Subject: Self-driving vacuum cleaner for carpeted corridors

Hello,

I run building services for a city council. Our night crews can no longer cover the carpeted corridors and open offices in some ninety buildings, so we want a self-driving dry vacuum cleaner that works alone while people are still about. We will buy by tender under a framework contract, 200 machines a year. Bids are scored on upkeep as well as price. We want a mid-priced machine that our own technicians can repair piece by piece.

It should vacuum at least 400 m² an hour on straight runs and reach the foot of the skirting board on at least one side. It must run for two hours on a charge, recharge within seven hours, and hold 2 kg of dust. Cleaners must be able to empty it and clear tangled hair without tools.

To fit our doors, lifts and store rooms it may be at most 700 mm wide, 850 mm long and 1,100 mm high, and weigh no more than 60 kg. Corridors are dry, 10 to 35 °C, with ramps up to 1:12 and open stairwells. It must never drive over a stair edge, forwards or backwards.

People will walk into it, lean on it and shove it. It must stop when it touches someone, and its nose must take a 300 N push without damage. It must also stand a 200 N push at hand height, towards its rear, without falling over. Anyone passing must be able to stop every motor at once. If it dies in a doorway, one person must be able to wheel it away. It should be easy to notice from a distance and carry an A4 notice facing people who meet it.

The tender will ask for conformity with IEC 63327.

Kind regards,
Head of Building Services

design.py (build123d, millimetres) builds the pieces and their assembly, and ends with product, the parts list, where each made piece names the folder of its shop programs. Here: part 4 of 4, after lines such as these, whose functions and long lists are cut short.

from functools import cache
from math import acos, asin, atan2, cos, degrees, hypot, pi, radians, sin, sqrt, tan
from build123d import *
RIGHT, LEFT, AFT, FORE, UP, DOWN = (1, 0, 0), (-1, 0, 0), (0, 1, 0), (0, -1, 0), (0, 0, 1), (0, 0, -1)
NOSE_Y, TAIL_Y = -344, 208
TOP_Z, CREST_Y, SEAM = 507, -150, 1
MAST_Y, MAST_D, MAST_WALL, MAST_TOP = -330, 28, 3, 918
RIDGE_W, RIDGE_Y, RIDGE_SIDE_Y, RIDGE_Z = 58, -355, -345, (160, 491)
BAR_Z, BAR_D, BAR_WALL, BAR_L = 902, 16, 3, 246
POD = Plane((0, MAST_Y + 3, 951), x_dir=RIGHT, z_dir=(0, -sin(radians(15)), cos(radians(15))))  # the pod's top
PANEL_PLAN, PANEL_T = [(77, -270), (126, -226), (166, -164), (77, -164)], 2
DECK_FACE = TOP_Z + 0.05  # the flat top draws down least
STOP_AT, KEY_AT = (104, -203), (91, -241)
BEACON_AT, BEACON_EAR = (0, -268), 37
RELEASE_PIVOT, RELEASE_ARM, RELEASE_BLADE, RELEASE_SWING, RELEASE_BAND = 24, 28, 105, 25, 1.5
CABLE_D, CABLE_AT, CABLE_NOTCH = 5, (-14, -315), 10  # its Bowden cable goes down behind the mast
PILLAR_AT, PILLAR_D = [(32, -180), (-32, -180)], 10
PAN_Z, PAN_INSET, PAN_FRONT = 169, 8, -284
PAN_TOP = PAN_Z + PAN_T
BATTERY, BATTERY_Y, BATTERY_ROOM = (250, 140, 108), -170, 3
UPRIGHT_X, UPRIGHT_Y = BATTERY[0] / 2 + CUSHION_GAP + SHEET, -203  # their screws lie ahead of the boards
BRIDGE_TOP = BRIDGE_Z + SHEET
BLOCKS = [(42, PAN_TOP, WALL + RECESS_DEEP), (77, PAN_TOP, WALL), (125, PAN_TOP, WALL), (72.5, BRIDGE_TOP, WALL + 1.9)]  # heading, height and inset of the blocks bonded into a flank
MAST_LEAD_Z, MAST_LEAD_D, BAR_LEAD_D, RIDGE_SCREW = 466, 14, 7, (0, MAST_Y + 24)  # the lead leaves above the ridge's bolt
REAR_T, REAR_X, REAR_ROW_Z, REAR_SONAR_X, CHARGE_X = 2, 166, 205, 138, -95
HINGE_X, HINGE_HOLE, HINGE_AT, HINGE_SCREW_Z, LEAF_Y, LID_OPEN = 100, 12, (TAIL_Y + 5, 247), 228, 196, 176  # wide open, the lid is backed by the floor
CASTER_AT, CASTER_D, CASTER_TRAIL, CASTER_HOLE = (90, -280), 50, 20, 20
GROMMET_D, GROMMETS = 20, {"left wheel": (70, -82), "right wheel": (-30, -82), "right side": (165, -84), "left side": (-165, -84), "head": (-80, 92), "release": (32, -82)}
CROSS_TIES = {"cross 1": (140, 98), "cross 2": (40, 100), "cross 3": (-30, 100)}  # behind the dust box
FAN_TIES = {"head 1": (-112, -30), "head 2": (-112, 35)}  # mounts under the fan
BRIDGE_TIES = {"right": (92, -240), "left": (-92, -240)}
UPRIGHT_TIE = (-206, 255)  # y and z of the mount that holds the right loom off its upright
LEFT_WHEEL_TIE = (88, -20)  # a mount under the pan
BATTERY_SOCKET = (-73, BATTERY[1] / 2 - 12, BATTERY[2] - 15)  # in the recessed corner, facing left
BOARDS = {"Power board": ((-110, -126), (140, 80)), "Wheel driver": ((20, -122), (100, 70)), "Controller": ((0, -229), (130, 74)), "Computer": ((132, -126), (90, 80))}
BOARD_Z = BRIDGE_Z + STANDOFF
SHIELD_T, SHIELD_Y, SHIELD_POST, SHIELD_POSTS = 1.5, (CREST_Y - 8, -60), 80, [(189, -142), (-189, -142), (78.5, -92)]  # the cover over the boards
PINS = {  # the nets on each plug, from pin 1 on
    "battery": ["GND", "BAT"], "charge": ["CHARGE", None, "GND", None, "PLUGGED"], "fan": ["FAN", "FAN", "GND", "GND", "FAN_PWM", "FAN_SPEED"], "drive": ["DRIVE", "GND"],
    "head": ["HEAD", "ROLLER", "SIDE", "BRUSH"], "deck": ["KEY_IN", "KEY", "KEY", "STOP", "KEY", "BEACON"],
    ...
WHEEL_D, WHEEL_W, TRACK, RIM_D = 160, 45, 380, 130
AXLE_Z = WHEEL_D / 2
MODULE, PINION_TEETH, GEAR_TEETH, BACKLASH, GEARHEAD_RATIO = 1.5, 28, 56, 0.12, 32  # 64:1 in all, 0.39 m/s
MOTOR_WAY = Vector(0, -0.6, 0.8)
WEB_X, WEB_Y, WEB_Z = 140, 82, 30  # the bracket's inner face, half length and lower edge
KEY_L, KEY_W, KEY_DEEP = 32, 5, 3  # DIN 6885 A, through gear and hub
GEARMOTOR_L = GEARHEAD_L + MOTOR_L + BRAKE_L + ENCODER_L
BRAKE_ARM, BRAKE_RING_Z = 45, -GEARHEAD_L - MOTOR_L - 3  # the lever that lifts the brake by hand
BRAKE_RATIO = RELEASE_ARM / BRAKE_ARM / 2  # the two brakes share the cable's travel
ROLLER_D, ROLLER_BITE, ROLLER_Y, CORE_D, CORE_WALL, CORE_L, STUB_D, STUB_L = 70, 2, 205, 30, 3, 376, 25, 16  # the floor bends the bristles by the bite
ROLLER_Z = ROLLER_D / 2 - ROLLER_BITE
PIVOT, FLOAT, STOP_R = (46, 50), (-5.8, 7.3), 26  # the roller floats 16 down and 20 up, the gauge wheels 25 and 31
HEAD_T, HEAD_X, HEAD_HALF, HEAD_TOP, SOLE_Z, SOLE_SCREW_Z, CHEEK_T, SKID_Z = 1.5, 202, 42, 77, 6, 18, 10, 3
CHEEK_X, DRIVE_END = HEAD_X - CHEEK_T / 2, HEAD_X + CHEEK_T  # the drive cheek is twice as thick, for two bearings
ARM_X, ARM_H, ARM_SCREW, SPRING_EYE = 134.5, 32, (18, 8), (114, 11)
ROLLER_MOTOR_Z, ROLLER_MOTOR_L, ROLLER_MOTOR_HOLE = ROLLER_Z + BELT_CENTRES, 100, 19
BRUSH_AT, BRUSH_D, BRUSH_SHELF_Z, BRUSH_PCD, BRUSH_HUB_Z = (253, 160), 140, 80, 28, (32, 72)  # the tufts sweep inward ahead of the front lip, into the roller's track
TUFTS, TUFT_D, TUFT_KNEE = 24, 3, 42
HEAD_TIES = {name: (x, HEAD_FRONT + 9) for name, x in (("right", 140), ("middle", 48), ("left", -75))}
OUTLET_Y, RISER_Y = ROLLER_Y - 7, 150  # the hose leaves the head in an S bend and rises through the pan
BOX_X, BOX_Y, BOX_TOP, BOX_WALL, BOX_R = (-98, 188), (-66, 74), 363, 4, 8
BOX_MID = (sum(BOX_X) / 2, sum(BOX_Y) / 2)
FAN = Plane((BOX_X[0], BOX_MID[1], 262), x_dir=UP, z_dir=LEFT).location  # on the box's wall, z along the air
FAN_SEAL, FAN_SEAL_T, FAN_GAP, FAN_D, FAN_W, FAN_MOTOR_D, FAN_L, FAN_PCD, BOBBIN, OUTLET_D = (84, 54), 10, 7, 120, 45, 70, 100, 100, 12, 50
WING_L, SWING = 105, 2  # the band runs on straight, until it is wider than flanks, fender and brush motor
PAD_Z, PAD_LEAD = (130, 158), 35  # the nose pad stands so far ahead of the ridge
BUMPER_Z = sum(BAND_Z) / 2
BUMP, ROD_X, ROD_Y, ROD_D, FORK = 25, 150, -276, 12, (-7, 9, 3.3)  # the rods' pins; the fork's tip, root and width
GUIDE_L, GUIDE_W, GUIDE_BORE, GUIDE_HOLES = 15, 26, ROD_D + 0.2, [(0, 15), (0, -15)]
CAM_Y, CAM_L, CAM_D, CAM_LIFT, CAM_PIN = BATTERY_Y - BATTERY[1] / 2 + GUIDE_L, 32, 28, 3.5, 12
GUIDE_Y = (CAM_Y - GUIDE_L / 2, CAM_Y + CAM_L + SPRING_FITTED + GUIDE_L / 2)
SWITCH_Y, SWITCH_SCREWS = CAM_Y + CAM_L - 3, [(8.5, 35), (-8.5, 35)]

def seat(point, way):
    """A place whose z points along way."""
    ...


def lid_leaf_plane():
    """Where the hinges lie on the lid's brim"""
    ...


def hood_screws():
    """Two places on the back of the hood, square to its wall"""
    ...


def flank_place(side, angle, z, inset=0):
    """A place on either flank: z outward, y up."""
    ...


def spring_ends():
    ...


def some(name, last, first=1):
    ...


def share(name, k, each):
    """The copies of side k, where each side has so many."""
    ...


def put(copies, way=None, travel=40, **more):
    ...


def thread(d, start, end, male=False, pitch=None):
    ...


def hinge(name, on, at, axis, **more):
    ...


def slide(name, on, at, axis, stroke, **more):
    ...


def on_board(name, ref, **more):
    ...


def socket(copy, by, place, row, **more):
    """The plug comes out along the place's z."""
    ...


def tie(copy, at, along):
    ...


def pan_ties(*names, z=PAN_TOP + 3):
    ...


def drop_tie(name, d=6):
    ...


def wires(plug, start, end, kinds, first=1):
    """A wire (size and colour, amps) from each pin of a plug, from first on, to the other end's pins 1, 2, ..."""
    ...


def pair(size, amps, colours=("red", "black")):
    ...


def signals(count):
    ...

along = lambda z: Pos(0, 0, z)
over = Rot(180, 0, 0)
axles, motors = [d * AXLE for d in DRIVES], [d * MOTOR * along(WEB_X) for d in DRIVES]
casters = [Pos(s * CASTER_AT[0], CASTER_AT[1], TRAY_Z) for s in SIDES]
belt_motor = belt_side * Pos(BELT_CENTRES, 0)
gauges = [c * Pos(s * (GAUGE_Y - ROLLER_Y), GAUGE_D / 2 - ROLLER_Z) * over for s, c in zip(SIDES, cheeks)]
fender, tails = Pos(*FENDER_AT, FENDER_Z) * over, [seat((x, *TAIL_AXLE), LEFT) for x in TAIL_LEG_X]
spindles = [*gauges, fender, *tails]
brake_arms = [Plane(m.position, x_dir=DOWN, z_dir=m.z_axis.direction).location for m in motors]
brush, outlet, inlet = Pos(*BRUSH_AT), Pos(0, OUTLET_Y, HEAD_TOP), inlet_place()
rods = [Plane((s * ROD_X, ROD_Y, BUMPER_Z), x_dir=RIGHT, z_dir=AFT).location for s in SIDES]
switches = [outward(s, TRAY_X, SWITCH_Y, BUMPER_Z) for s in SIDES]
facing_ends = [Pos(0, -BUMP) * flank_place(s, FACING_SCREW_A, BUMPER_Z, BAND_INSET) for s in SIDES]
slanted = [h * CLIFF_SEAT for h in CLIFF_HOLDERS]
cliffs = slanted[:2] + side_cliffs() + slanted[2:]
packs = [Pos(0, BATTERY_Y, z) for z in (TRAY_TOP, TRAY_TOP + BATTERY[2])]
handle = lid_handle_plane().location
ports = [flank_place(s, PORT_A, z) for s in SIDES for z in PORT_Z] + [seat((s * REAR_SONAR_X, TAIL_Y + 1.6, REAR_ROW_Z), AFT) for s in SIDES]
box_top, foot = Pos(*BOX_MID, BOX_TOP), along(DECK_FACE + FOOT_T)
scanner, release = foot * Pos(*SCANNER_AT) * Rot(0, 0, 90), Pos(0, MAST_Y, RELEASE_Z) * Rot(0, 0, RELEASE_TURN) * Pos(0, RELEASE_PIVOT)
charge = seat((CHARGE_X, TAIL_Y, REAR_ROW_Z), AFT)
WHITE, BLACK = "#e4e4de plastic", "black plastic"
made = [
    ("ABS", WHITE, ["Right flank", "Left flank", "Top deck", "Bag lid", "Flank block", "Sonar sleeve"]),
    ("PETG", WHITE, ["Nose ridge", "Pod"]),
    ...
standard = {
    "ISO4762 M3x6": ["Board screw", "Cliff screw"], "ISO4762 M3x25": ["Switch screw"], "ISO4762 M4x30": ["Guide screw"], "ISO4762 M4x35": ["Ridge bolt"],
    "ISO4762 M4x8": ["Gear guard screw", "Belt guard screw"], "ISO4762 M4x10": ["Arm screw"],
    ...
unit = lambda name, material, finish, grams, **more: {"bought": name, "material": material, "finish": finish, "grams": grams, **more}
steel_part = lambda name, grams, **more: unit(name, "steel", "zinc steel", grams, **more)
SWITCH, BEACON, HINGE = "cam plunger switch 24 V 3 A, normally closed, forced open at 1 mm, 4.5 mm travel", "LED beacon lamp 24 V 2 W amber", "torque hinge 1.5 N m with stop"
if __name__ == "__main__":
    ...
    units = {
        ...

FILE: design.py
        "Cover post": steel_part("hexagon spacer M4 x 80", 24, threads=[thread(4, (0, 0, 0), (0, 0, 10)), thread(4, (0, 0, SHIELD_POST), (0, 0, SHIELD_POST - 10))]),
        **{name: unit(f"spring pin ISO 8752 4x{length}", "spring steel", "blackened steel", length / 16) for name, length in (("Lug pin", ROD_D), ("Cam pin", 26), ("Core pin", CORE_D))},
        "Bumper switch": unit(SWITCH, "PA6", BLACK, 20), "Switch plunger": unit(SWITCH, "acetal", "red plastic", 2),
        "Beacon": unit(BEACON, "ABS", BLACK, 30), "Beacon lamp": unit(BEACON, "PC", "#ff8c00 plastic", 70),
        "Stop button": unit("emergency stop button 22 mm, twist release, normally closed, 24 V 3 A", "PA6", "#b8322c plastic", 35, threads=[thread(22, (0, 0, 0), (0, 0, -14), True, 1)]),
        "Key switch": unit("key switch 16 mm 24 V 3 A", "zinc", "black paint", 25, threads=[thread(16, (0, 0, 0), (0, 0, -14), True, 1)]),
        "Charge socket": unit("charging socket 20 mm 3 pole female 10 A", "zinc", "chrome", 25, threads=[thread(20, (0, 0, 0), (0, 0, -12), True, 1)]),
        **{name: steel_part(f"panel nut M{d}x1", 7, threads=[thread(d, (0, 0, 0), (0, 0, 4), pitch=1)]) for name, d in (("Stop nut", 22), ("Key nut", 16), ("Socket nut", 20))},
        "Hinge base": unit(HINGE, "stainless steel", "stainless steel", 25), "Hinge leaf": unit(HINGE, "stainless steel", "stainless steel", 25),
        "Roller pulley": unit("timing pulley HTD 3M 40 teeth, bore 8", "aluminium", "aluminium", 40, threads=[thread(3, (10, 0, 16.5), (4, 0, 16.5))]),
        "Motor pulley": unit("timing pulley HTD 3M 16 teeth, bore 6", "aluminium", "aluminium", 9, threads=[thread(3, (9, 0, 16.5), (3, 0, 16.5))]),
        "Belt": unit("timing belt HTD 240-3M-9", "rubber", "black rubber", 6),
        "Roller brush": unit("spiral brush sleeve 70 x 30 x 376, nylon bristles", "PA6", "dark grey plastic", 190),
        "Side brush": unit(f"side brush {BRUSH_D} mm, {TUFTS} nylon tufts", "PA6", "#5a5038 plastic", 25),
        "Hose": unit("stretch hose 38 mm bore, wire helix in coated fabric", "fabric", "grey rubber", 90),  # without its corrugations
        "Hose cuff": unit("hose cuff 38 mm", "rubber", "black rubber", 9), "Hose clip": steel_part("worm drive hose clip 32-50", 20),
        "Dust bag": unit("fleece filter bag 4.5 l with collar", "fabric", "white fabric", 45),
        "Motor filter": unit("foam motor filter 90 mm on a beaded push-in ring", "foam", "dark grey foam", 15),
        "Exhaust filter": unit("pleated exhaust filter cup 96 x 38 with a 70 mm neck", "felt", "white felt", 50), "Filter clip": steel_part("worm drive hose clip 60-80", 25),
        "Fan mount": unit("rubber bobbin mount 12 x 12 M4", "rubber", "black rubber", 5, threads=[thread(4, (0, 0, 0), (0, 0, -8), True), thread(4, (0, 0, BOBBIN), (0, 0, BOBBIN - 6.5))]),
        "Head spring": unit("extension spring 1 x 11, free length 53, 0.3 N/mm, with loops", "spring steel", "steel", 8, flexible=True),
        "Spring post": steel_part("spring anchor M4", 3, threads=[thread(4, (0, 0, 0), (0, 0, 6), True)]),
        "Shoulder screw": steel_part("shoulder screw ISO 7379 8 x 8 M6", 10, threads=[thread(6, (0, 0, 0), (0, 0, -11), True)]),
        **{name: steel_part(f"knurled thumb screw DIN 464 M4x{length}", 9, threads=[thread(4, (0, 0, 0), (0, 0, -length), True)])
           for name, length in (("Thumb screw", 16), ("Roller thumb screw", 10))},
        "Axle key": steel_part(f"parallel key DIN 6885 A 5x5x{KEY_L}", 6),
        "Housing circlip": unit("circlip DIN 472 35x1.5", "spring steel", "blackened steel", 4, flexible=True),
        "Pinion circlip": unit("circlip DIN 471 12x1", "spring steel", "blackened steel", 0.6, flexible=True),
        "Wheel washer": steel_part("washer ISO 7094 M6", 5), "Facing washer": steel_part("washer ISO 7094 M6, stainless", 5),
        "Box washer": steel_part("sealing washer 5.3 x 14, EPDM faced", 1.5), "Handle washer": steel_part("washer ISO 7093 M4", 0.8),
        "Grommet": unit("grommet for a 20 mm hole, 5 mm plate", "rubber", "black rubber", 2),
        "Mast grommet": unit(f"push-in grommet for a {MAST_LEAD_D} mm hole, 11 mm bore", "rubber", "black rubber", 0.6), "Bar grommet": unit("sleeve grommet for a 7 mm hole", "rubber", "black rubber", 0.5),
        "Sonar bush": unit("silicone damping bush 16 x 20 for an ultrasonic transducer", "silicone rubber", "black rubber", 2.4),
        **dict.fromkeys(("Strap cushion", "Battery pad"), unit("self-adhesive foam strip 30 x 6, film faced", "foam", "dark grey foam", 2)),
        "Cover spacer": unit("nylon spacer 4.3 x 6 x 3.5", "PA6", "white plastic", 0.1),
        "Tie mount": unit("adhesive cable tie mount 12 x 12", "PA6", "white plastic", 0.3),
        "Bar plug": unit("bar end plug 25 for a 10 mm bore", "rubber", "black rubber", 2),
        "Short tie": unit("cable tie 140 x 3.6", "PA6", BLACK, 0.6, flexible=True), "Long tie": unit("cable tie 200 x 3.6", "PA6", BLACK, 0.7, flexible=True),
    }
    pieces = {name: {"folder": name.lower().replace(" ", "_"), "material": material, "finish": finish} for material, finish, names in made for name in names}
    pieces |= {name: {"bought": size} for size, names in standard.items() for name in names} | units
    pieces["Tail wheel"] = pieces["Gauge wheel"]
    pieces["Sole nut"] = {"bought": "CLINCH M4", "material": "stainless steel 17-4PH", "finish": "stainless steel"}  # the hardened kind, made for stainless sheet

    bodies = {
        "frame": ["Base pan-1"],
        "head": ["Head housing-1", "Head cheek-1", "Drive cheek-1", "Front lip-1", "Rear lip-1", "Motor plate-1", "Brush plate-1", "Roller motor-1", "Belt-1", "Belt guard-1",
                 "Brush motor-1", "Head spigot-1", "Hose cuff-1", "Hose clip-1",
                 *(c for name in ("Sole plate", "Ear nut", "Roller thumb screw", "Roller motor screw", "Belt guard screw", "Head arm", "Pivot bush") for c in some(name, 2)),
                 *(c for name in ("Gauge axle", "Gauge washer", "Gauge screw", "Gauge clip") for c in some(name, 2)),
                 *(c for name in ("Cheek screw", "Roller bearing outer", "Spigot screw", "Spigot nut", "Tie mount") for c in some(name, 3)),
                 *(c for name in ("Brush motor screw", "Arm screw", "Arm nut") for c in some(name, 4)),
                 *(c for name in ("Plate screw", "Sole screw", "Sole nut") for c in some(name, 8))],
        "roller": ["Roller core-1", "Core pin-1", "Roller brush-1", "Idle stub-1", "Drive stub-1", "Roller pulley-1", "Pulley screw-1", *some("Roller bearing inner", 3)],
        "roller rotor": ["Roller rotor-1", "Motor pulley-1", "Pulley screw-2"],
        "side brush": ["Brush shaft-1", "Brush hub-1", "Hub screw-1", "Brush pin-1", "Side brush-1", "Side brush screw-1"],
        "fan": ["Impeller-1"],
        "bumper": ["Bumper band-1", "Bumper facing-1", "Nose pad-1", "Bumper rib-1",
                   *(c for name in ("Facing washer", "Facing screw", "Facing nut") for c in some(name, 2))],
        "lid": ["Bag lid-1", "Hinge strip-1", "Lid handle-1", *some("Handle washer", 2), *some("Handle screw", 2), *some("Hinge leaf", 2), *some("Hinge screw", 4), *some("Hinge nut", 4)],
        "fender": ["Fender roller-1"],
        "release": ["Release lever-1"],
    }
    joints = [
        hinge("head", "frame", (0, *PIVOT), RIGHT, range=list(FLOAT)),
        hinge("roller", "head", (0, ROLLER_Y, ROLLER_Z), RIGHT),
        hinge("roller rotor", "head", (-HEAD_X, ROLLER_Y, ROLLER_MOTOR_Z), RIGHT),
        hinge("side brush", "head", (*BRUSH_AT, BRUSH_SHELF_Z), DOWN),
        hinge("fan", "frame", FAN.position, LEFT),
        hinge("lid", "frame", (0, *HINGE_AT), LEFT, range=[0, LID_OPEN], holds_by=["Hinge base-1", "Hinge leaf-1"]),
        slide("bumper", "frame", (ROD_X, GUIDE_Y[0], BUMPER_Z), AFT, BUMP, moves="right rod"),
        slide("left rod", "frame", (-ROD_X, GUIDE_Y[0], BUMPER_Z), AFT, BUMP),
        hinge("bumper swing", "right rod", rods[0].position, UP, moves="bumper", range=[-SWING, SWING], after={"bumper": BUMP / 2}),
        hinge("fender", "frame", fender.position, UP),
        hinge("release", "frame", release.position, release.x_axis.direction, range=[0, RELEASE_SWING], holds_by="hand"),
    ]
    loops = [{"between": ["bumper", "left rod"], "at": list(rods[1].position), "axis": UP, "type": "slot", "along": RIGHT}]
    couples = [{"follows": "roller rotor", "drive": "roller", "between": ["Motor pulley-1", "Roller pulley-1"], "belt": "Belt-1"}]
    drives = [
        {"joint": "roller", "by": ["Roller motor-1", "Roller rotor-1"], "rated": 0.6, "peak": 1.2, "speed": 7200},
        {"joint": "side brush", "by": ["Brush motor-1", "Brush shaft-1"], "rated": 0.5, "peak": 1, "speed": 720},
        {"joint": "fan", "by": ["Blower-1", "Impeller-1"], "rated": 0.11, "peak": 0.15, "speed": 108000},
    ]
    joins = [
        *([c, "Base pan-1", "press"] for c in some("Drive dowel", 4) + some("Grommet", len(GROMMETS))),
        *([c, "Bridge-1", "press"] for c in some("Standoff", 16) + some("Bridge nut", 4)),
        *([c, "Head housing-1", "press"] for c in some("Arm nut", 4) + some("Spigot nut", 3) + some("Ear nut", 2)),
        *([c, "Rear panel-1", "press"] for c in some("Rear nut", 4)),
        *([f"{a}-{k}", f"{b}-{k}", "press"] for a, b in (("Sonar", "Sonar bush"), ("Sonar bush", "Sonar sleeve")) for k in range(1, 9)),
        ["Release perch-1", "Mast-1", "clamp"], ["Core pin-1", "Roller core-1", "press"], ["Roller brush-1", "Roller core-1", "glue"],
        ["Roller bearing inner-1", "Idle stub-1", "press"], *([c, "Drive stub-1", "press"] for c in some("Roller bearing inner", 3, 2)),
        ["Bar grommet-1", "Crossbar-1", "press"], ["Mast grommet-1", "Mast-1", "press"], ["Keypad-1", "Pod face-1", "glue"], ["Hinge strip-1", "Bag lid-1", "glue"],
        ["Hose cuff-1", "Head spigot-1", "press"], ["Hose cuff-2", "Bag spigot-1", "press"], ["Filter clip-1", "Exhaust filter-1", "clamp"], ["Brush pin-1", "Brush hub-1", "press"],
        ["Dust bag-1", "Bag spigot-1", "press"], ["Motor filter-1", "Dust box-1", "press"], ["Exhaust filter-1", "Blower-1", "press"],
        ["Cover gasket-1", "Box cover-1", "glue"], ["Fan seal-1", "Blower-1", "glue"], ["Bumper facing-1", "Bumper band-1", "glue"], ["Nose pad-1", "Bumper band-1", "glue"],
        *([c, "Head housing-1", "glue"] for c in some("Tie mount", 3)), *([f"Tie mount-{k}", "Base pan-1", "glue"] for k in (4, 6, 7)),
        ["Strap cushion-1", "Battery strap-1", "glue"], ["Tie mount-5", "Upright-1", "glue"],
        ["Bumper rib-1", "Bumper band-1", "weld"],  # MIG stitches, above and below in turn
        ["Pod face-1", "Pod-1", "glue"],  # double-sided tape, peeled off to reach the key board
        ["Beacon lamp-1", "Beacon-1", "glue"],  # the lens comes fitted to the bought lamp
        ["Ridge insert-1", "Nose ridge-1", "press"],  # heat-set
        ["Pulley screw-1", "Roller pulley-1", "glue"], ["Pulley screw-2", "Motor pulley-1", "glue"], ["Hub screw-1", "Brush hub-1", "glue"],  # thread locker
        ["Short tie-1", "Grip-1", "tie"], ["Long tie-1", "Grip-2", "tie"], ["Short tie-1", "Placard-1", "tie"], ["Long tie-1", "Placard-1", "tie"],
    ]
    followers, springs = [], []
    drive_steps, arm_steps, tail_steps, tray_steps, upright_steps, flank_steps = [], [], [], [], [], []

    def spindle_steps(k, wheel):
        out, across = spindles[k - 1].z_axis.direction, spindles[k - 1].x_axis.direction
        return [put(f"Gauge axle-{k}", out), put(f"Gauge washer-{k}", -out, 20), put(f"Gauge screw-{k}", -out, 20), put(wheel, out), put(f"Gauge clip-{k}", -across, 20)]

    def holder_steps(k, sensor):
        out = slanted[k - 1].z_axis.direction
        return [put(f"Cliff holder-{k}", UP), put(share("Holder screw", k, 2), UP), put(f"Cliff sensor-{sensor}", out, 20), put(share("Sensor screw", k, 2), out, 20)]

    for k, s, side in ((1, 1, "right"), (2, -1, "left")):
        out, inward, flank = (s, 0, 0), (-s, 0, 0), f"{side.title()} flank-1"
        mine = lambda *names: [f"{name}-{k}" for name in names]
        inner, outer = share("Wheel bearing inner", k, 2), share("Wheel bearing outer", k, 2)
        bodies |= {
            f"{side} wheel": mine("Axle", "Axle spacer", "Axle key", "Wheel gear", "Wheel hub", "Tyre", "Wheel washer", "Wheel screw") + inner,
            f"{side} brake arm": mine("Brake arm"), f"{side} rod": mine("Bumper rod", "Bumper cam", "Cam pin", "Lug pin"), f"{side} tail": mine("Tail wheel"),
            f"{side} pinion": mine("Gearhead shaft", "Pinion", "Pinion circlip"), f"{side} rotor": mine("Wheel rotor"),
            f"{side} swivel": mine("Caster fork"), f"{side} caster": mine("Caster wheel"), f"{side} gauge": mine("Gauge wheel"), f"{side} plunger": mine("Switch plunger"),
        }
        caster = casters[k - 1].position
        joints += [
            hinge(f"{side} wheel", "frame", (s * TRACK / 2, 0, AXLE_Z), RIGHT),
            hinge(f"{side} pinion", "frame", motors[k - 1].position, RIGHT),
            hinge(f"{side} rotor", "frame", motors[k - 1].position, RIGHT),
            hinge(f"{side} swivel", "frame", caster, UP),
            hinge(f"{side} caster", f"{side} swivel", (caster.X, caster.Y + CASTER_TRAIL, CASTER_D / 2), RIGHT),
            hinge(f"{side} gauge", "head", gauges[k - 1].position, RIGHT),
            hinge(f"{side} tail", "frame", tails[k - 1].position, RIGHT),
            slide(f"{side} plunger", "frame", (s * ROD_X, SWITCH_Y, BUMPER_Z), UP, CAM_LIFT + 1),
            hinge(f"{side} brake arm", "frame", (brake_arms[k - 1] * along(BRAKE_RING_Z)).position, out, range=[0, RELEASE_SWING * BRAKE_RATIO]),
        ]
        couples += [
            {"follows": f"{side} pinion", "drive": f"{side} wheel", "ratio": -GEAR_TEETH / PINION_TEETH, "between": mine("Pinion", "Wheel gear")},
            {"follows": f"{side} rotor", "drive": f"{side} pinion", "ratio": GEARHEAD_RATIO, "between": mine("Wheel rotor", "Gearhead shaft"), "unit": True},
            {"follows": f"{side} brake arm", "drive": "release", "ratio": BRAKE_RATIO, "cable": True},
        ]
        drives.append({"joint": f"{side} wheel", "by": mine("Wheel motor", "Wheel rotor"), "rated": 8.5, "peak": 16, "speed": 280, "brake": True})
        followers.append({"joint": f"{side} plunger", "between": mine("Switch plunger", "Bumper cam"), "toward": -1})
        springs += [
            {"copy": f"Head spring-{k}", "from": ["frame", [s * ARM_X, SPRING_EYE[0], spring_ends()[1]]], "to": ["head", [s * ARM_X, SPRING_EYE[0], spring_ends()[0]]]},
            {"copy": f"Bumper spring-{k}", "from": ["frame", [s * ROD_X, GUIDE_Y[1] - GUIDE_L / 2, BUMPER_Z]], "to": [f"{side} rod", [s * ROD_X, CAM_Y + CAM_L, BUMPER_Z]]},
        ]
        joins += [
            *([c, f"Axle-{k}", "press"] for c in inner + mine("Wheel gear")), *([*mine(pin, "Bumper rod"), "press"] for pin in ("Lug pin", "Cam pin")),
            *([c, f"Sole plate-{k}", "press"] for c in share("Sole nut", k, 4)), [f"Battery pad-{k}", "Battery tray-1", "glue"], [f"Battery pad-{2 + k}", "Battery strap-1", "glue"],
            *([c, f"Upright-{k}", "press"] for c in share("Upright nut", k, 2)), [f"Battery pad-{4 + k}", f"Upright-{k}", "glue"],
            *([c, flank, "glue"] for c in share("Flank block", k, len(BLOCKS)) + share("Sonar sleeve", k, 3)),
            [f"Sonar sleeve-{6 + k}", "Rear panel-1", "glue"], [*mine("Tyre", "Wheel hub"), "overmould"],
            [*mine("Pivot bush", "Head arm"), "press"],
            [f"Cover insert-{k}", "Dust box-1", "press"],  # heat-set
            [f"Cover spacer-{k}", "Box cover-1", "glue"],
            [*mine("Wheel screw", "Axle"), "glue"],  # thread locker
            [f"Hose cuff-{k}", "Hose-1", "glue"], [*mine("Hose clip", "Hose cuff"), "clamp"],
            [f"Grip-{k}", "Crossbar-1", "press"], [f"Bar plug-{k}", "Crossbar-1", "press"],
        ]
        drive_steps += [
            {"group": f"{side} axle", "steps": [put(mine("Axle")), put([inner[0], outer[0]], inward), put([inner[1], outer[1]], out, 70)]},
            {"group": f"{side} tyred hub", "steps": [put(mine("Wheel hub")), put(mine("Tyre"), out, 60)]},
            {"group": f"{side} drive", "steps": [
                put(mine("Bearing housing")), put(f"@{side} axle", out, 60), put(mine("Housing circlip"), out, 60), put(mine("Drive bracket"), out, 90),
                put(share("Housing screw", k, 4), out),
                put(mine("Wheel gearhead", "Gearhead shaft", "Wheel motor", "Wheel rotor", "Wheel brake", "Brake arm", "Wheel encoder"), inward, 70),
                put(share("Gearhead screw", k, 4), out), put(mine("Pinion"), out), put(mine("Pinion circlip"), out), put(mine("Axle spacer"), out, 60),
                put(mine("Axle key"), (0, s * MOTOR_WAY.Y, MOTOR_WAY.Z), 10), put(mine("Wheel gear"), out, 50), put(mine("Gear guard"), out, 50),
                put(share("Gear guard screw", k, 2), out), put(f"@{side} tyred hub", out), put(mine("Wheel washer"), out), put(mine("Wheel screw"), out, 50)]},
            put(f"@{side} drive", DOWN, 200), put(share("Drive screw", k, 4), DOWN, 150),
        ]
        tray_steps += [
            put(share("Bumper guide", k, 2), out), put(share("Guide screw", k, 4), out),
            {"group": f"{side} cam", "steps": [put(mine("Bumper cam")), put(mine("Bumper spring"), AFT)]},
            put(f"@{side} cam", out), put(mine("Bumper rod"), FORE, 130), put(mine("Cam pin"), out),
            put(mine("Bumper switch", "Switch plunger"), out), put(share("Switch screw", k, 2), out, 30), put(mine("Battery pad"), inward),
            put(mine("Caster plate", "Caster fork", "Caster wheel"), DOWN), put(share("Caster screw", k, 4), DOWN, 10)]
        upright_steps.append([
            {"group": f"{side} upright", "steps": [put(mine("Upright")), put(share("Upright nut", k, 2), DOWN, 10), put(f"Battery pad-{4 + k}", inward)]},
            put(f"@{side} upright", out, 150), put(share("Upright screw", k, 2), UP, 140)])
        arm_steps += [
            {"group": f"{side} arm", "steps": [put(mine("Head arm")), put(mine("Pivot bush"), out)]},
            put(f"@{side} arm", FORE), put(share("Arm screw", k, 2), FORE, 80)]
        tail_steps += [
            {"group": f"{side} tail", "steps": [put(mine("Tail bracket")), *spindle_steps(3 + k, mine("Tail wheel"))]}, put(f"@{side} tail", DOWN), put(share("Tail screw", k, 2), DOWN)]
        flank_steps += [
            {"group": f"{side} shell", "steps": [
                put(flank), *(put(c, flank_place(s, a, PAN_TOP).z_axis.direction * -1) for c, (a, *_) in zip(share("Flank block", k, len(BLOCKS)), BLOCKS)),
                *(put(f"{name}-{n + 1}", ports[n].z_axis.direction * -1) for n in range(3 * k - 3, 3 * k) for name in ("Sonar sleeve", "Sonar bush", "Sonar"))]},
            put(f"@{side} shell", out, 260), put(share("Flank screw", k, len(BLOCKS)), UP, 30)]

    order = [
        put("Base pan-1"), put(some("Drive dowel", 4), DOWN), put(some("Grommet", len(GROMMETS)), UP), put(some("Spring post", 2), DOWN), put("Tie mount-4", DOWN),
        put(some("Tie mount", 7, 6), UP), put(some("Cliff sensor", 4, 3), DOWN, 20), put(some("Cliff screw", 4), DOWN, 20), *holder_steps(3, 5), *holder_steps(4, 6),
        *drive_steps, *tail_steps, *spindle_steps(3, "Fender roller-1"),
        {"group": "bumper", "steps": [
            put("Bumper band-1"), put("Bumper rib-1", DOWN), put("Bumper facing-1", FORE, 380), put("Nose pad-1", FORE),
            put(some("Facing nut", 2), UP), *(put(f"{name}-{k + 1}", facing_ends[k].z_axis.direction) for k in (0, 1) for name in ("Facing washer", "Facing screw"))]},
        {"group": "tray", "steps": [put("Battery tray-1"), *holder_steps(1, 1), *holder_steps(2, 2), *tray_steps]},
        {"group": "roller", "steps": [put("Roller core-1"), put("Core pin-1", UP), put("Roller brush-1", RIGHT, 400)]},
        {"group": "drive end", "steps": [
            put("Drive cheek-1"), put("Drive stub-1", RIGHT, 60), *(put([f"Roller bearing outer-{k}", f"Roller bearing inner-{k}"], LEFT, 50) for k in (2, 3)),
            put("Motor plate-1", LEFT), put(some("Plate screw", 8, 5), LEFT)]},
        {"group": "end cap", "steps": [
            put("Head cheek-1"), put("Idle stub-1", LEFT), put(["Roller bearing outer-1", "Roller bearing inner-1"], RIGHT),
            put("Brush plate-1", RIGHT), put(some("Plate screw", 4), RIGHT), *spindle_steps(1, "Gauge wheel-1")]},
        {"group": "head", "steps": [
            put("Head housing-1"), put(some("Arm nut", 4), AFT, 10), put(some("Spigot nut", 3), DOWN, 80), put(some("Ear nut", 2), LEFT, 10), put("Head spigot-1", UP), put(some("Spigot screw", 3), UP),
            put("Hose cuff-1", UP), put("Hose clip-1", UP), put(some("Tie mount", 3), UP), *arm_steps,
            *(step for k, lip, way in ((1, "Rear lip-1", Vector(AFT)), (2, "Front lip-1", Vector(FORE))) for step in (
                {"group": f"sole {k}", "steps": [put(f"Sole plate-{k}"), put(share("Sole nut", k, 4), -way, 10)]},
                put(lip, DOWN), put(f"@sole {k}", path=[list(way * -3), [0, 0, -40]]), put(share("Sole screw", k, 4), way))),
            put("@drive end", LEFT, 60), *(put(f"Cheek screw-{k}", way, 15) for k, way in enumerate((UP, AFT, FORE), 1)), *spindle_steps(2, "Gauge wheel-2"),
            put("@roller", RIGHT, 400), put("@end cap", RIGHT, 60), put(some("Roller thumb screw", 2), RIGHT, 12),
            put(["Roller motor-1", "Roller rotor-1"], path=[[35, 0, 0], [0, 0, 80]]), put(some("Roller motor screw", 2), LEFT),
            put("Roller pulley-1", LEFT), put("Pulley screw-1", UP, 20), put("Motor pulley-1", LEFT), put("Pulley screw-2", UP), put("Belt-1", in_place="wound"),  # slipped on with the motor slid down
            put("Belt guard-1", LEFT), put(some("Belt guard screw", 2), LEFT)]},
        put("@head", DOWN, 200), put(some("Shoulder screw", 2), LEFT, 25), put(some("Shoulder screw", 4, 3), RIGHT, 25),
        put(some("Shoulder nut", 2), RIGHT, 10), put(some("Shoulder nut", 4, 3), LEFT, 10),
        put(some("Head spring", 2), in_place="opened"),  # stretched and hooked in
        put("@tray", DOWN, 300), put(some("Tray screw", 4), DOWN, 20), put("@bumper", FORE, 380), put(some("Lug pin", 2), DOWN),
        {"group": "strap", "steps": [put("Battery strap-1"), put("Strap cushion-1", DOWN, 130), put("Battery pad-3", FORE), put("Battery pad-4", AFT)]},
        put("@strap", UP, 130), put(some("Strap screw", 2), UP, 130), *upright_steps[0], put("Tie mount-5", RIGHT, 20),
        put("Mast clamp-1", UP), put(some("Clamp bolt", 2), UP),
        {"group": "bridge", "steps": [
            put("Bridge-1"), put(some("Standoff", 16), DOWN), put(some("Bridge nut", 4), DOWN), put(some("Deck pillar", 2), UP), put(some("Pillar screw", 2), DOWN),
            put(some("Cover post", 3), UP), put(some("Post screw", 3), DOWN)]},
        put("@bridge", UP), put(some("Bridge screw", 2), UP),
        put(["Power board-1", "Wheel driver-1", "Controller-1", "Computer-1"], UP), put(some("Board screw", 16), UP),
        # The handle is built and wired on the bench. The hood's foot slides on the mast, so the deck comes off without touching the pod or its lead.
        {"group": "handle", "steps": [
            put("Mast-1"), put("Mast grommet-1", AFT), put("Hood foot-1", UP, 430), put(["Release perch-1", "Release lever-1"], UP, 230),
            put("Pod-1", UP), put("Crossbar-1", RIGHT, 160), put("Bar grommet-1", UP, 70), put("Crossbar screw-1", AFT),
            put("Key board-1", POD.z_dir), put(some("Key board screw", 2), POD.z_dir), put("Pod face-1", POD.z_dir), put("Keypad-1", POD.z_dir),
            put("Grip-1", RIGHT, 110), put("Bar plug-1", RIGHT), put("Grip-2", LEFT, 110), put("Bar plug-2", LEFT)]},
        put("Mast clamp-2", UP), put("@handle", UP, 160), put(some("Clamp screw", 2), RIGHT), put(some("Clamp bolt", 4, 3), UP),
        {"group": "dust box", "steps": [
            put("Dust box-1"), put(some("Cover insert", 2), UP), put("Spigot ring-1", path=[[20, -40, 0], [0, 0, 130]]), put("Bag spigot-1", AFT), put(some("Inlet screw", 3), AFT),
            put("Hose cuff-2", AFT), put("Hose clip-2", AFT), put("Motor filter-1", path=[[100, 0, 0], [0, 0, 170]])]},
        put("@dust box", UP, 200), put(some("Box washer", 4), UP, 200), put(some("Box screw", 4), UP, 200),
        {"group": "fan", "steps": [
            put(["Blower-1", "Impeller-1"]), put("Fan seal-1", RIGHT), put(some("Fan mount", 3), LEFT), put("Fan bracket-1", LEFT, 60), put(some("Fan mount screw", 3), LEFT)]},
        put("@fan", path=[[-10, 0, 0], [0, 0, 200]]), put(some("Fan bracket screw", 2), UP),
        {"group": "exhaust", "steps": [put("Exhaust filter-1"), put("Filter clip-1", RIGHT)]}, put("@exhaust", LEFT),
        put("Hose-1", in_place="threaded"),  # it comes with its cuffs bonded on, and they go on with it
        put("Dust bag-1", in_place="opened"),  # it goes in folded
        {"group": "cover", "steps": [put("Box cover-1"), put("Cover gasket-1", DOWN), put(some("Cover spacer", 2), DOWN)]}, put("@cover", UP), put(some("Thumb screw", 2), UP),
        {"group": "rear", "steps": [
            put("Rear panel-1"), put(some("Rear nut", 4), FORE), *(put(some(name, 8, 7), FORE) for name in ("Sonar sleeve", "Sonar bush", "Sonar")),
            put("Charge socket-1", AFT), put("Socket nut-1", FORE)]},
        put("@rear", UP, 200), put(some("Rear screw", 3), UP, 80),
        # The packs go in last, the way they are changed: only the left upright and flank lie over them.
        put("Battery-1", path=[[0, 0, BATTERY[2]], [-400, 0, 0]]), put("Battery-2", LEFT, 400), *upright_steps[1], put(some("Bridge screw", 4, 3), UP),
        *flank_steps,
        put(["Brush motor-1", "Brush shaft-1"], UP), put(some("Brush motor screw", 4), DOWN),
        {"group": "hub", "steps": [put("Brush hub-1"), put("Brush pin-1", DOWN)]}, put("@hub", DOWN), put("Hub screw-1", RIGHT),
        put("Side brush-1", DOWN), put("Side brush screw-1", DOWN),
        {"group": "deck", "steps": [
            put("Top deck-1"), put("Switch panel-1", UP), put(["Stop button-1", "Key switch-1"], UP), put(["Stop nut-1", "Key nut-1"], DOWN)]},
        put("@deck", path=[[0, 0, 100], [0, 250, 0]], aside={"Hood foot-1": [0, 0, 150]}),
        {"group": "ridge", "steps": [put("Nose ridge-1"), put("Ridge insert-1", AFT)]}, put("@ridge", FORE, 60), put("Ridge screw-1", DOWN, 120), put("Ridge bolt-1", AFT, 60),
        put(some("Deck screw", 2), UP), put(["Beacon-1", "Beacon lamp-1"], UP), put(some("Beacon screw", 2), UP), put("Scanner-1", UP), put(some("Scanner screw", 2), UP),
        put("Beacon hood-1", path=[[0, 0, 100], [0, 200, 0]]),
        *(put(f"Hood screw-{k + 1}", place.z_axis.direction) for k, place in enumerate(hood_screws())),
        put("Board cover-1", path=[[0, 0, 1], [0, 15, 0], [0, 0, 200]]), put(some("Board cover screw", 3), UP),
        {"group": "lid", "steps": [
            put("Bag lid-1"), put(["Hinge base-1", "Hinge leaf-1"], AFT), put(["Hinge base-2", "Hinge leaf-2"], AFT), put(some("Hinge screw", 4), lid_leaf_plane().z_dir),
            put("Hinge strip-1", -lid_leaf_plane().z_dir), put(some("Hinge nut", 4), -lid_leaf_plane().z_dir),
            put("Lid handle-1", handle.z_axis.direction), *(put(some(name, 2), -handle.z_axis.direction) for name in ("Handle washer", "Handle screw"))]},
        put("@lid", (0, 0.6, 0.8), 250), put(some("Hinge base screw", 4), AFT),
        put("Placard-1", FORE), put(["Short tie-1", "Long tie-1"], in_place="tied"),
    ]

    # Rails
    #   +24V    two packs in series, 25.6 V, 30 A fuse; the 8 A charger joins it through 10 A
    #   KEY     +24V through 2 A and the key switch: 5 V converter, beacon, stop relays
    #   +5V     LM2596 on the power board, 3 A: controller, computer, scanner, sonars, cliff sensors, encoders
    #   VMOT    +24V through two relays in series, both coils behind the stop button; precharged across the second, read back as LIVE
    # Loads and inputs
    #   wheel motors, 3 A each (6 peak)   VMOT, 10 A fuse, half bridges of the wheel driver  Drive supply, Right wheel, Left wheel
    #   brakes, 0.25 A each               VMOT, 1 A fuse, Q1 of the wheel driver             Right wheel, Left wheel
    #                                     stop button and bumper drop RELEASE through gates: the motors are shorted and the brakes close
    #                                     the hand lever lifts both brakes, and their own switches then open the motors' leads
    #   encoders                          counted by the controller                          Right wheel, Left wheel, Driver link
    #   fan, 10 A                         VMOT, 15 A fuse, its own driver                    Fan
    #   roller, 3.3 A (7 peak)            VMOT, 7.5 A fuse, Q2 of the power board            Head
    #   side brush, 0.35 A                VMOT, 1 A fuse, Q3 of the power board              Head
    #   key, stop button, beacon          power board                                        Deck
    #   sonars (RS-485), cliff sensors, bumper switches, keys: controller                    Right and Left sonars, Right and Left loom, Floor, Pod
    #   scanner                           computer                                           Scanner
    sonar = lambda k: socket(f"Sonar-{k}", "JST PH 4", ports[k - 1] * along(-26) * over, ports[k - 1].x_axis.direction)
    cliff = lambda k: socket(f"Cliff sensor-{k}", "JST PH 3", cliffs[k - 1] * along(10), cliffs[k - 1].x_axis.direction, keyed=f"label {k}")
    bus, sensor = pair("AWG26", 0.1) + signals(2), pair("AWG26", 0.1) + signals(1)
    pillar = lambda k, side, z: tie(f"Deck pillar-{k}", (PILLAR_AT[k - 1][0], PILLAR_AT[k - 1][1] + side * (PILLAR_D / 2 + 2.5), z), UP)
    computer_y = BOARDS["Computer"][0][1] - BOARDS["Computer"][1][1] / 2
    harnesses = [
        {"name": "Battery", "after": "Bridge screw-4",
         "ends": {"board": on_board("Power board", "J1", after="Deck screw-1"),
                  **{name: socket(f"Battery-{k}", "XT60", packs[k - 1] * seat(BATTERY_SOCKET, LEFT), AFT, keyed="either pack will do") for k, name in ((1, "lower"), (2, "upper"))}},
         "holds": drop_tie("battery", 9.5),
         "runs": [{"via": via, "cover": "sleeve"} for via in (
             ["board", 105, [-136, -84, 356], "edge", 150, [-136, -88, 228], [-117, -112, 192], "lower"], ["edge", 145, [-152, -86, 245], [-142, -112, 266], "upper"])],
         "wires": [[net, start, end, f"AWG12 silicone {colour}", 21]
                   for net, start, end, colour in (("GND", "board.1", "lower.1", "black"), ("LINK", "lower.2", "upper.1", "blue"), ("BAT", "board.2", "upper.2", "red"))]},
        {"name": "Charge", "after": "Rear screw-1",
         "ends": {"board": on_board("Power board", "J2", keyed="red housing"), "inlet": socket("Charge socket-1", "solder", charge * along(-20) * over, RIGHT, pitch=5)},
         "holds": drop_tie("charge") | pan_ties("left 3", "left 4", "left 5"),
         "runs": [["board", 95, [-165, -86, 345], "edge", 140, [-200, -64, 200], "left 3", 82, "left 4", 95, "left 5", 130, [-142, 150, 208], [-112, 162, 220], "inlet"]],
         "wires": wires("charge", "board", "inlet", pair("AWG16 silicone", 8) + [("AWG22 white", 0.1)])},
        {"name": "Fan", "after": "Exhaust filter-1",
         "ends": {"board": on_board("Power board", "J3"), "fan": socket("Blower-1", "JST VH 6", FAN * seat((36, 0, FAN_GAP + 75), RIGHT), AFT)},
         "runs": [{"via": ["board", 185, [-106, -80, 350], [-110, -62, 324], [-165, -22, 336], "fan"], "cover": "sleeve"}],
         "wires": wires("fan", "board", "fan", pair("AWG16 silicone", 4.9, ("red", "red", "black", "black")) + [("AWG22 yellow", 0.1), ("AWG22 blue", 0.1)])},
        {"name": "Head", "after": "Board screw-1",
         "ends": {"board": on_board("Power board", "J4"),
                  "roller": socket("Roller motor-1", "JST VH 2", belt_motor * Pos(-13.5, 0, DRIVE_END - ROLLER_MOTOR_L - 3) * over, AFT),
                  "brush": socket("Brush motor-1", "JST XH 2", brush * seat((-21, 0, BRUSH_SHELF_Z + 18), LEFT), AFT)},
         "holds": drop_tie("head") | {name: tie(f"Tie mount-{k}", (*p, PAN_TOP + 7), AFT) for k, (name, p) in enumerate(FAN_TIES.items(), 6)}
         | {side: tie(f"Tie mount-{k}", (*p, HEAD_TOP + 6.5), RIGHT) for k, (side, p) in enumerate(HEAD_TIES.items(), 1)},
         "runs": [{"via": ["board", 90, [-77, -86, 344], "edge", 155, [-86, -77, 210], [-110, -62, 186], "head 1", 67, "head 2"], "cover": "braid"},
                  {"via": ["head 2", 260, [-105, 78, 196], [*GROMMETS["head"], PAN_TOP], [-95, 110, 118], [-108, 155, 90], "left"], "cover": "braid"},
                  ["left", 105, [-52, 180, 88], [-60, 203, 95], "roller"], ["left", 126, "middle", 95, "right", 110, [185, 160, 100], "brush"]],
         "wires": wires("head", "board", "roller", pair("AWG18 silicone", 3.3)) + wires("head", "board", "brush", pair("AWG22 silicone", 0.35, ("orange", "blue")), 3)},
        {"name": "Drive supply", "after": "Board screw-1", "ends": {"power": on_board("Power board", "J5"), "driver": on_board("Wheel driver", "J1")},
         "runs": [["power", 70, "driver"]], "wires": wires("drive", "power", "driver", pair("AWG16 silicone", 6.5))},
        {"name": "Power link", "after": "Board screw-1", "ends": {"power": on_board("Power board", "J7"), "control": on_board("Controller", "J1", keyed="red housing")},
         "runs": [["power", 85, "control"]], "wires": wires("power link", "power", "control", pair("AWG22", 2.3) + signals(len(PINS["power link"]) - 2))},

        {"name": "Driver link", "after": "Board screw-1", "ends": {"driver": on_board("Wheel driver", "J4"), "control": on_board("Controller", "J2")},
         "runs": [["driver", 80, "control"]], "wires": wires("driver link", "driver", "control", pair("AWG26", 0.1) + signals(12))},
        {"name": "Computer", "after": "Board screw-1",
         "ends": {"control": on_board("Controller", "J3"), "computer": socket("Computer-1", "JST XH 4", seat((108, computer_y, BOARD_Z + 14), FORE), RIGHT)},
         "runs": [["control", 90, [70, -197, 340], "computer"]], "wires": wires("computer", "control", "computer", pair("AWG22", 1.8) + signals(2))},
        {"name": "Floor", "after": "Clamp bolt-4", "ends": {"control": on_board("Controller", "J9", keyed="only this one reaches"), "right": cliff(1), "left": cliff(2)},
         "holds": {"mast": tie("Mast-1", (0, MAST_Y + MAST_D / 2 + 2, 245), DOWN)},
         "runs": [["control", 140, [36, -275, 334], [30, -292, 295], "mast"], ["mast", 170, [30, -300, 198], [31, -292, 160], "right"], ["mast", 170, [-30, -300, 198], [-31, -292, 160], "left"]],
         "wires": wires("floor", "control", "right", sensor) + wires("floor", "control", "left", sensor, 4)},
        {"name": "Deck", "after": "Deck screw-1",
         "ends": {"board": on_board("Power board", "J6"), "beacon": socket("Beacon-1", "JST XH 2", foot * Pos(*BEACON_AT) * over, RIGHT),
                  "key": socket("Key switch-1", "spade 2.8", Pos(*KEY_AT, DECK_FACE + PANEL_T - 28) * over, RIGHT, pitch=7),
                  "stop": socket("Stop button-1", "spade 2.8", Pos(*STOP_AT, DECK_FACE + PANEL_T - 34) * over, RIGHT, pitch=10)},
         "holds": {"low": pillar(2, 1, 385), "high": pillar(2, 1, 425), "right": pillar(1, 1, 428)},
         "runs": [["board", 120, [-85, -162, 362], "low", 41, "high", 165, [-46, -190, 458], [-15, -258, 480], "beacon"],
                  ["low", 90, "right"], {"via": ["right", 100, [85, -185, 440], "stop"], "cover": "twisted"}, {"via": ["right", 120, [75, -215, 446], "key"], "cover": "twisted"}],
         "wires": wires("deck", "board", "key", pair("AWG22", 0.8, ("red", "orange"))) + wires("deck", "board", "stop", pair("AWG22", 0.1, ("orange", "yellow")), 3)
         + wires("deck", "board", "beacon", pair("AWG22", 0.1, ("orange", "blue")), 5)},
        {"name": "Scanner", "after": "Deck screw-1",
         "ends": {"computer": socket("Computer-1", "USB-A", seat((145, computer_y, BOARD_Z + 14), FORE), RIGHT), "scanner": socket("Scanner-1", "micro USB", scanner * over, RIGHT)},
         "holds": {"pillar": pillar(1, -1, 400)},
         "runs": [["computer", 190, [130, -228, 345], [60, -205, 360], "pillar", 145, [10, -225, 440], "scanner"]],
         "cables": [{"kind": "USB cable", "d": 3.5, "from": "computer", "to": "scanner", "amps": 0.3}]},
        {"name": "Pod", "after": "Crossbar screw-1", "ends": {"control": on_board("Controller", "J10", fitted_in_place=True, after="Clamp bolt-4"), "keys": on_board("Key board", "J1")},
         "runs": [{"via": ["control", 680, [0, -275, 420], [0, MAST_Y + MAST_D / 2, MAST_LEAD_Z], [0, MAST_Y, MAST_LEAD_Z + 25], [0, MAST_Y, BAR_Z], "keys"], "cover": "sleeve"}],
         "wires": wires("pod", "control", "keys", signals(4) + [("AWG26 black", 0.1)])},
    ]
    for k, s, side in ((1, 1, "right"), (2, -1, "left")):
        mirrored = lambda *points: [[s * x, y, z] for x, y, z in points]
        wheel, (bow_x, down, across) = f"{side} wheel", ((-8, 165, 75), (50, 190, 100))[k - 1]
        descent = ([115, [140, -236, 302], "upright", 110, [160, -222, 198]], [225, [-128, -250, 296], [-150, -254, 215], [-166, -240, 178]])[k - 1]  # the left one keeps out of the packs' way
        loom = {
            "name": f"{side.title()} loom", "after": "Rear screw-1",
            "ends": {"control": on_board("Controller", f"J{6 + k}", keyed="only this one reaches"), "cliff": cliff(2 + k),
                     "switch": socket(f"Bumper switch-{k}", "spade 2.8", switches[k - 1] * seat((s * 12, 33, 12), (s, 0, 0)), RIGHT, pitch=10)},
            "holds": {"bridge": tie("Bridge-1", (*BRIDGE_TIES[side], BRIDGE_TOP + 3.2), (s, 0, 0)), **pan_ties(f"{side} 1", f"{side} 2", z=PAN_TOP + 2.5)},
            "runs": [["control", 55, "bridge"], {"via": ["bridge", *descent, f"{side} 1"], "cover": "braid"}, [f"{side} 1", 64, f"{side} 2",
                      170, [*GROMMETS[f"{side} side"], PAN_TOP], *mirrored((158, -110, 142)), "switch"], [f"{side} 1", 95, *mirrored((186, -148, 200)), "cliff"]],
            "wires": wires(f"{side} side", "control", "cliff", sensor) + wires(f"{side} side", "control", "switch", pair("AWG24", 0.1, ("brown", "grey")), 4)}
        if side == "right":  # it runs on to the rear sonars and cliff sensors
            loom["ends"] |= {"bus": on_board("Controller", "J6", keyed="any socket of the bus will do"), "near": sonar(7), "far": sonar(8)}
            loom["holds"] |= {"upright": tie("Tie mount-5", (UPRIGHT_X + 7, *UPRIGHT_TIE), DOWN)} | pan_ties("right 3", "right 4", "right 5", z=PAN_TOP + 2.8)
            loom["holds"] |= {name: {"by": "tape", "on": "Rear panel-1", "at": [x, TAIL_Y - REAR_T - 1.5, PAN_TOP + 10], "along": LEFT} for name, x in (("tape 1", 88), ("tape 2", -62))}
            loom["runs"] += [{"via": via, "cover": "twisted"} for via in (
                ["bus", 65, "bridge"], ["right 2", 118, [190, -92, 180], "right 3", 82, "right 4", 95, "right 5", 80, "near"],
                ["near", 80, [118, 172, 198], "tape 1", 152, "tape 2", 105, [-112, 185, 187], [-128, 168, 198], "far"])]
            loom["wires"] += wires("sonar", "bus", "near", bus) + wires("sonar", "near", "far", bus)
            loom["ends"] |= {"floor": on_board("Controller", "J12", keyed="only this one reaches"), "right tail": cliff(5), "left tail": cliff(6)}
            loom["holds"] |= {name: tie("Base pan-1", (*p, PAN_TOP + 2), LEFT) for name, p in CROSS_TIES.items()}
            loom["runs"] += [["floor", 65, "bridge"], ["right 4", 100, [192, 86, 177], "cross 1", 102, "cross 2", 72, "cross 3", 105, [-72, 115, 205], "left tail"],
                             ["cross 1", 110, [90, 112, 205], "right tail"]]
            loom["wires"] += wires("rear floor", "floor", "right tail", sensor) + wires("rear floor", "floor", "left tail", sensor, 4)
        harnesses += [
            loom,
            {"name": f"{side.title()} wheel", "after": "Board screw-1",
             "ends": {"driver": on_board("Wheel driver", f"J{k + 1}", keyed=f"label {side}"),
                      "motor": socket(f"Wheel encoder-{k}", "Micro-Fit 2x4", motors[k - 1] * along(-GEARMOTOR_L - 3) * over, motors[k - 1].y_axis.direction)},
             "holds": drop_tie(wheel) | (pan_ties(wheel, z=PAN_Z - 3.5) if side == "right" else {wheel: tie("Tie mount-4", (*LEFT_WHEEL_TIE, PAN_Z - 7.2), AFT)}),
             "runs": [{"via": ["driver", 90, [bow_x, -86, 345], "edge", down, [*GROMMETS[wheel], PAN_TOP], wheel], "cover": "braid"},
                      [wheel, across, *mirrored((-80, -s * 40, 140)), "motor"]],
             "wires": wires(wheel, "driver", "motor", pair("AWG18 silicone", 3) + pair("AWG24", 0.25, ("orange", "blue")) + pair("AWG26", 0.1, ("violet", "grey")) + signals(2))},
            {"name": f"{side.title()} sonars", "after": "Flank screw-8",
             "ends": {"control": on_board("Controller", f"J{3 + k}", keyed="any socket of the bus will do"), "top": sonar(3 * k), "middle": sonar(3 * k - 1), "bottom": sonar(3 * k - 2)},
             "runs": [{"via": via, "cover": "twisted"} for via in (
                 ["control", 140, *mirrored((58, -258, 400)), "top"], ["top", 155, *mirrored((62, -282, 370)), "middle"], ["middle", 155, *mirrored((62, -290, 240)), "bottom"])],
             "wires": wires("sonar", "control", "top", bus) + wires("sonar", "top", "middle", bus) + wires("sonar", "middle", "bottom", bus)}]

    # The brakes are off only while the lever is held. The casing bears on the right brake's arm and the wire pulls the left one, so both get the same force.
    eyes = [(b * Pos(BRAKE_ARM, 0, -WEB_X)).position for b in brake_arms]
    nipple = (release * Pos(0, RELEASE_ARM, -8)).position
    casing = [["frame", list(nipple - (0, 0, 16)), DOWN], *(["frame", [*CABLE_AT, z], DOWN] for z in (625, TOP_Z, 440)), ["frame", [-10, -245, 374], AFT], ["frame", [15, -120, 374], AFT],
              ["frame", [25, -74, 325], DOWN], ["frame", [*GROMMETS["release"], PAN_Z], DOWN], ["frame", [6, -80, 112], [-0.3, 0.3, -0.9]], ["right brake arm", list(eyes[0] - (0, 3, 0)), AFT]]
    cables = [{"d": CABLE_D, "finish": BLACK, "through": casing},
              {"d": 1.6, "finish": "steel", "through": [["release", list(nipple), DOWN], *casing, ["left brake arm", list(eyes[1]), AFT]]}]

    product = {
        "name": "Autonomous corridor vacuum robot",
        "yearly": 200,
        "pieces": pieces,
        "bodies": bodies,
        "joins": joins,
        "joints": joints,
        "loops": loops,
        "couples": couples,
        "followers": followers,
        "springs": springs,
        "drives": drives,
        "slings": [["Hose-1", "frame", "head"]],  # the hose stretches and bends with the head, and never stops it
        "stops": [
            *({"joint": "head", "at": end, "between": ["Head arm-1", "Shoulder screw-2"]} for end in FLOAT),
            *({"joint": joint, "at": end, "between": [f"Bumper cam-{k}", guide]}
              for k, joint in ((1, "bumper"), (2, "left rod")) for end, guide in zip((0, BUMP), share("Bumper guide", k, 2))),
            {"joint": "lid", "at": 0, "between": ["Bag lid-1", "Right flank-1"]}, {"joint": "lid", "at": LID_OPEN, "between": ["Hinge leaf-1", "Hinge base-1"]}],
        "rolls": {"along": FORE, "wheels": [[f"{side} {joint}", f"{tread}-{k}"] for k, side in ((1, "right"), (2, "left"))
                                            for joint, tread in (("wheel", "Tyre"), ("caster", "Caster wheel"), ("gauge", "Gauge wheel"))]},
        "tools": [{"on": "Dust box-1", "at": [*BOX_MID, PAN_TOP + BOX_WALL], "payload_kg": 2}],
        "carries": [{"on": ["Dust box-1"], "newtons": 20}],
        "order": order,
        "harnesses": harnesses,
        "cables": cables,
        "show": [
            {"light": True, "seconds": 0.5},
            {"move": {"roll": 500, "roller": 1800, "side brush": 720, "fan": 3600}, "seconds": 2.5, "steady": True},
            {"move": {"roll": 600, "head": 6, "roller": 2160, "side brush": 900, "fan": 4320}, "seconds": 0.6},
            {"move": {"roll": 700, "head": 0, "roller": 2520, "side brush": 1080, "fan": 5040, "bumper": BUMP, "bumper swing": 1}, "seconds": 0.6},
            {"move": {"roll": 600, "bumper": 0, "bumper swing": 0, "right swivel": 180, "left swivel": 180}, "seconds": 0.8},
            {"move": {"lid": 80}, "seconds": 1.2}],
        "spec": {"size": [600, 815, 960], "grams": 52000, "volts": 25.6, "watts": 400, "run_hours": 2,
                 "flows": [{"of": "air", "bar": 0.1, "in": [0, OUTLET_Y, HEAD_TOP], "out": list((FAN * Pos(0, 0, FAN_GAP)).position), "bore": 30}],
                 "loads": [{"on": "Crossbar-1", "newtons": 200, "way": AFT, "at": [0, MAST_Y, BAR_Z]},
                           {"on": "Nose pad-1", "newtons": 300, "way": AFT, "at": [0, RIDGE_Y - PAD_LEAD, sum(PAD_Z) / 2]}]},
    }
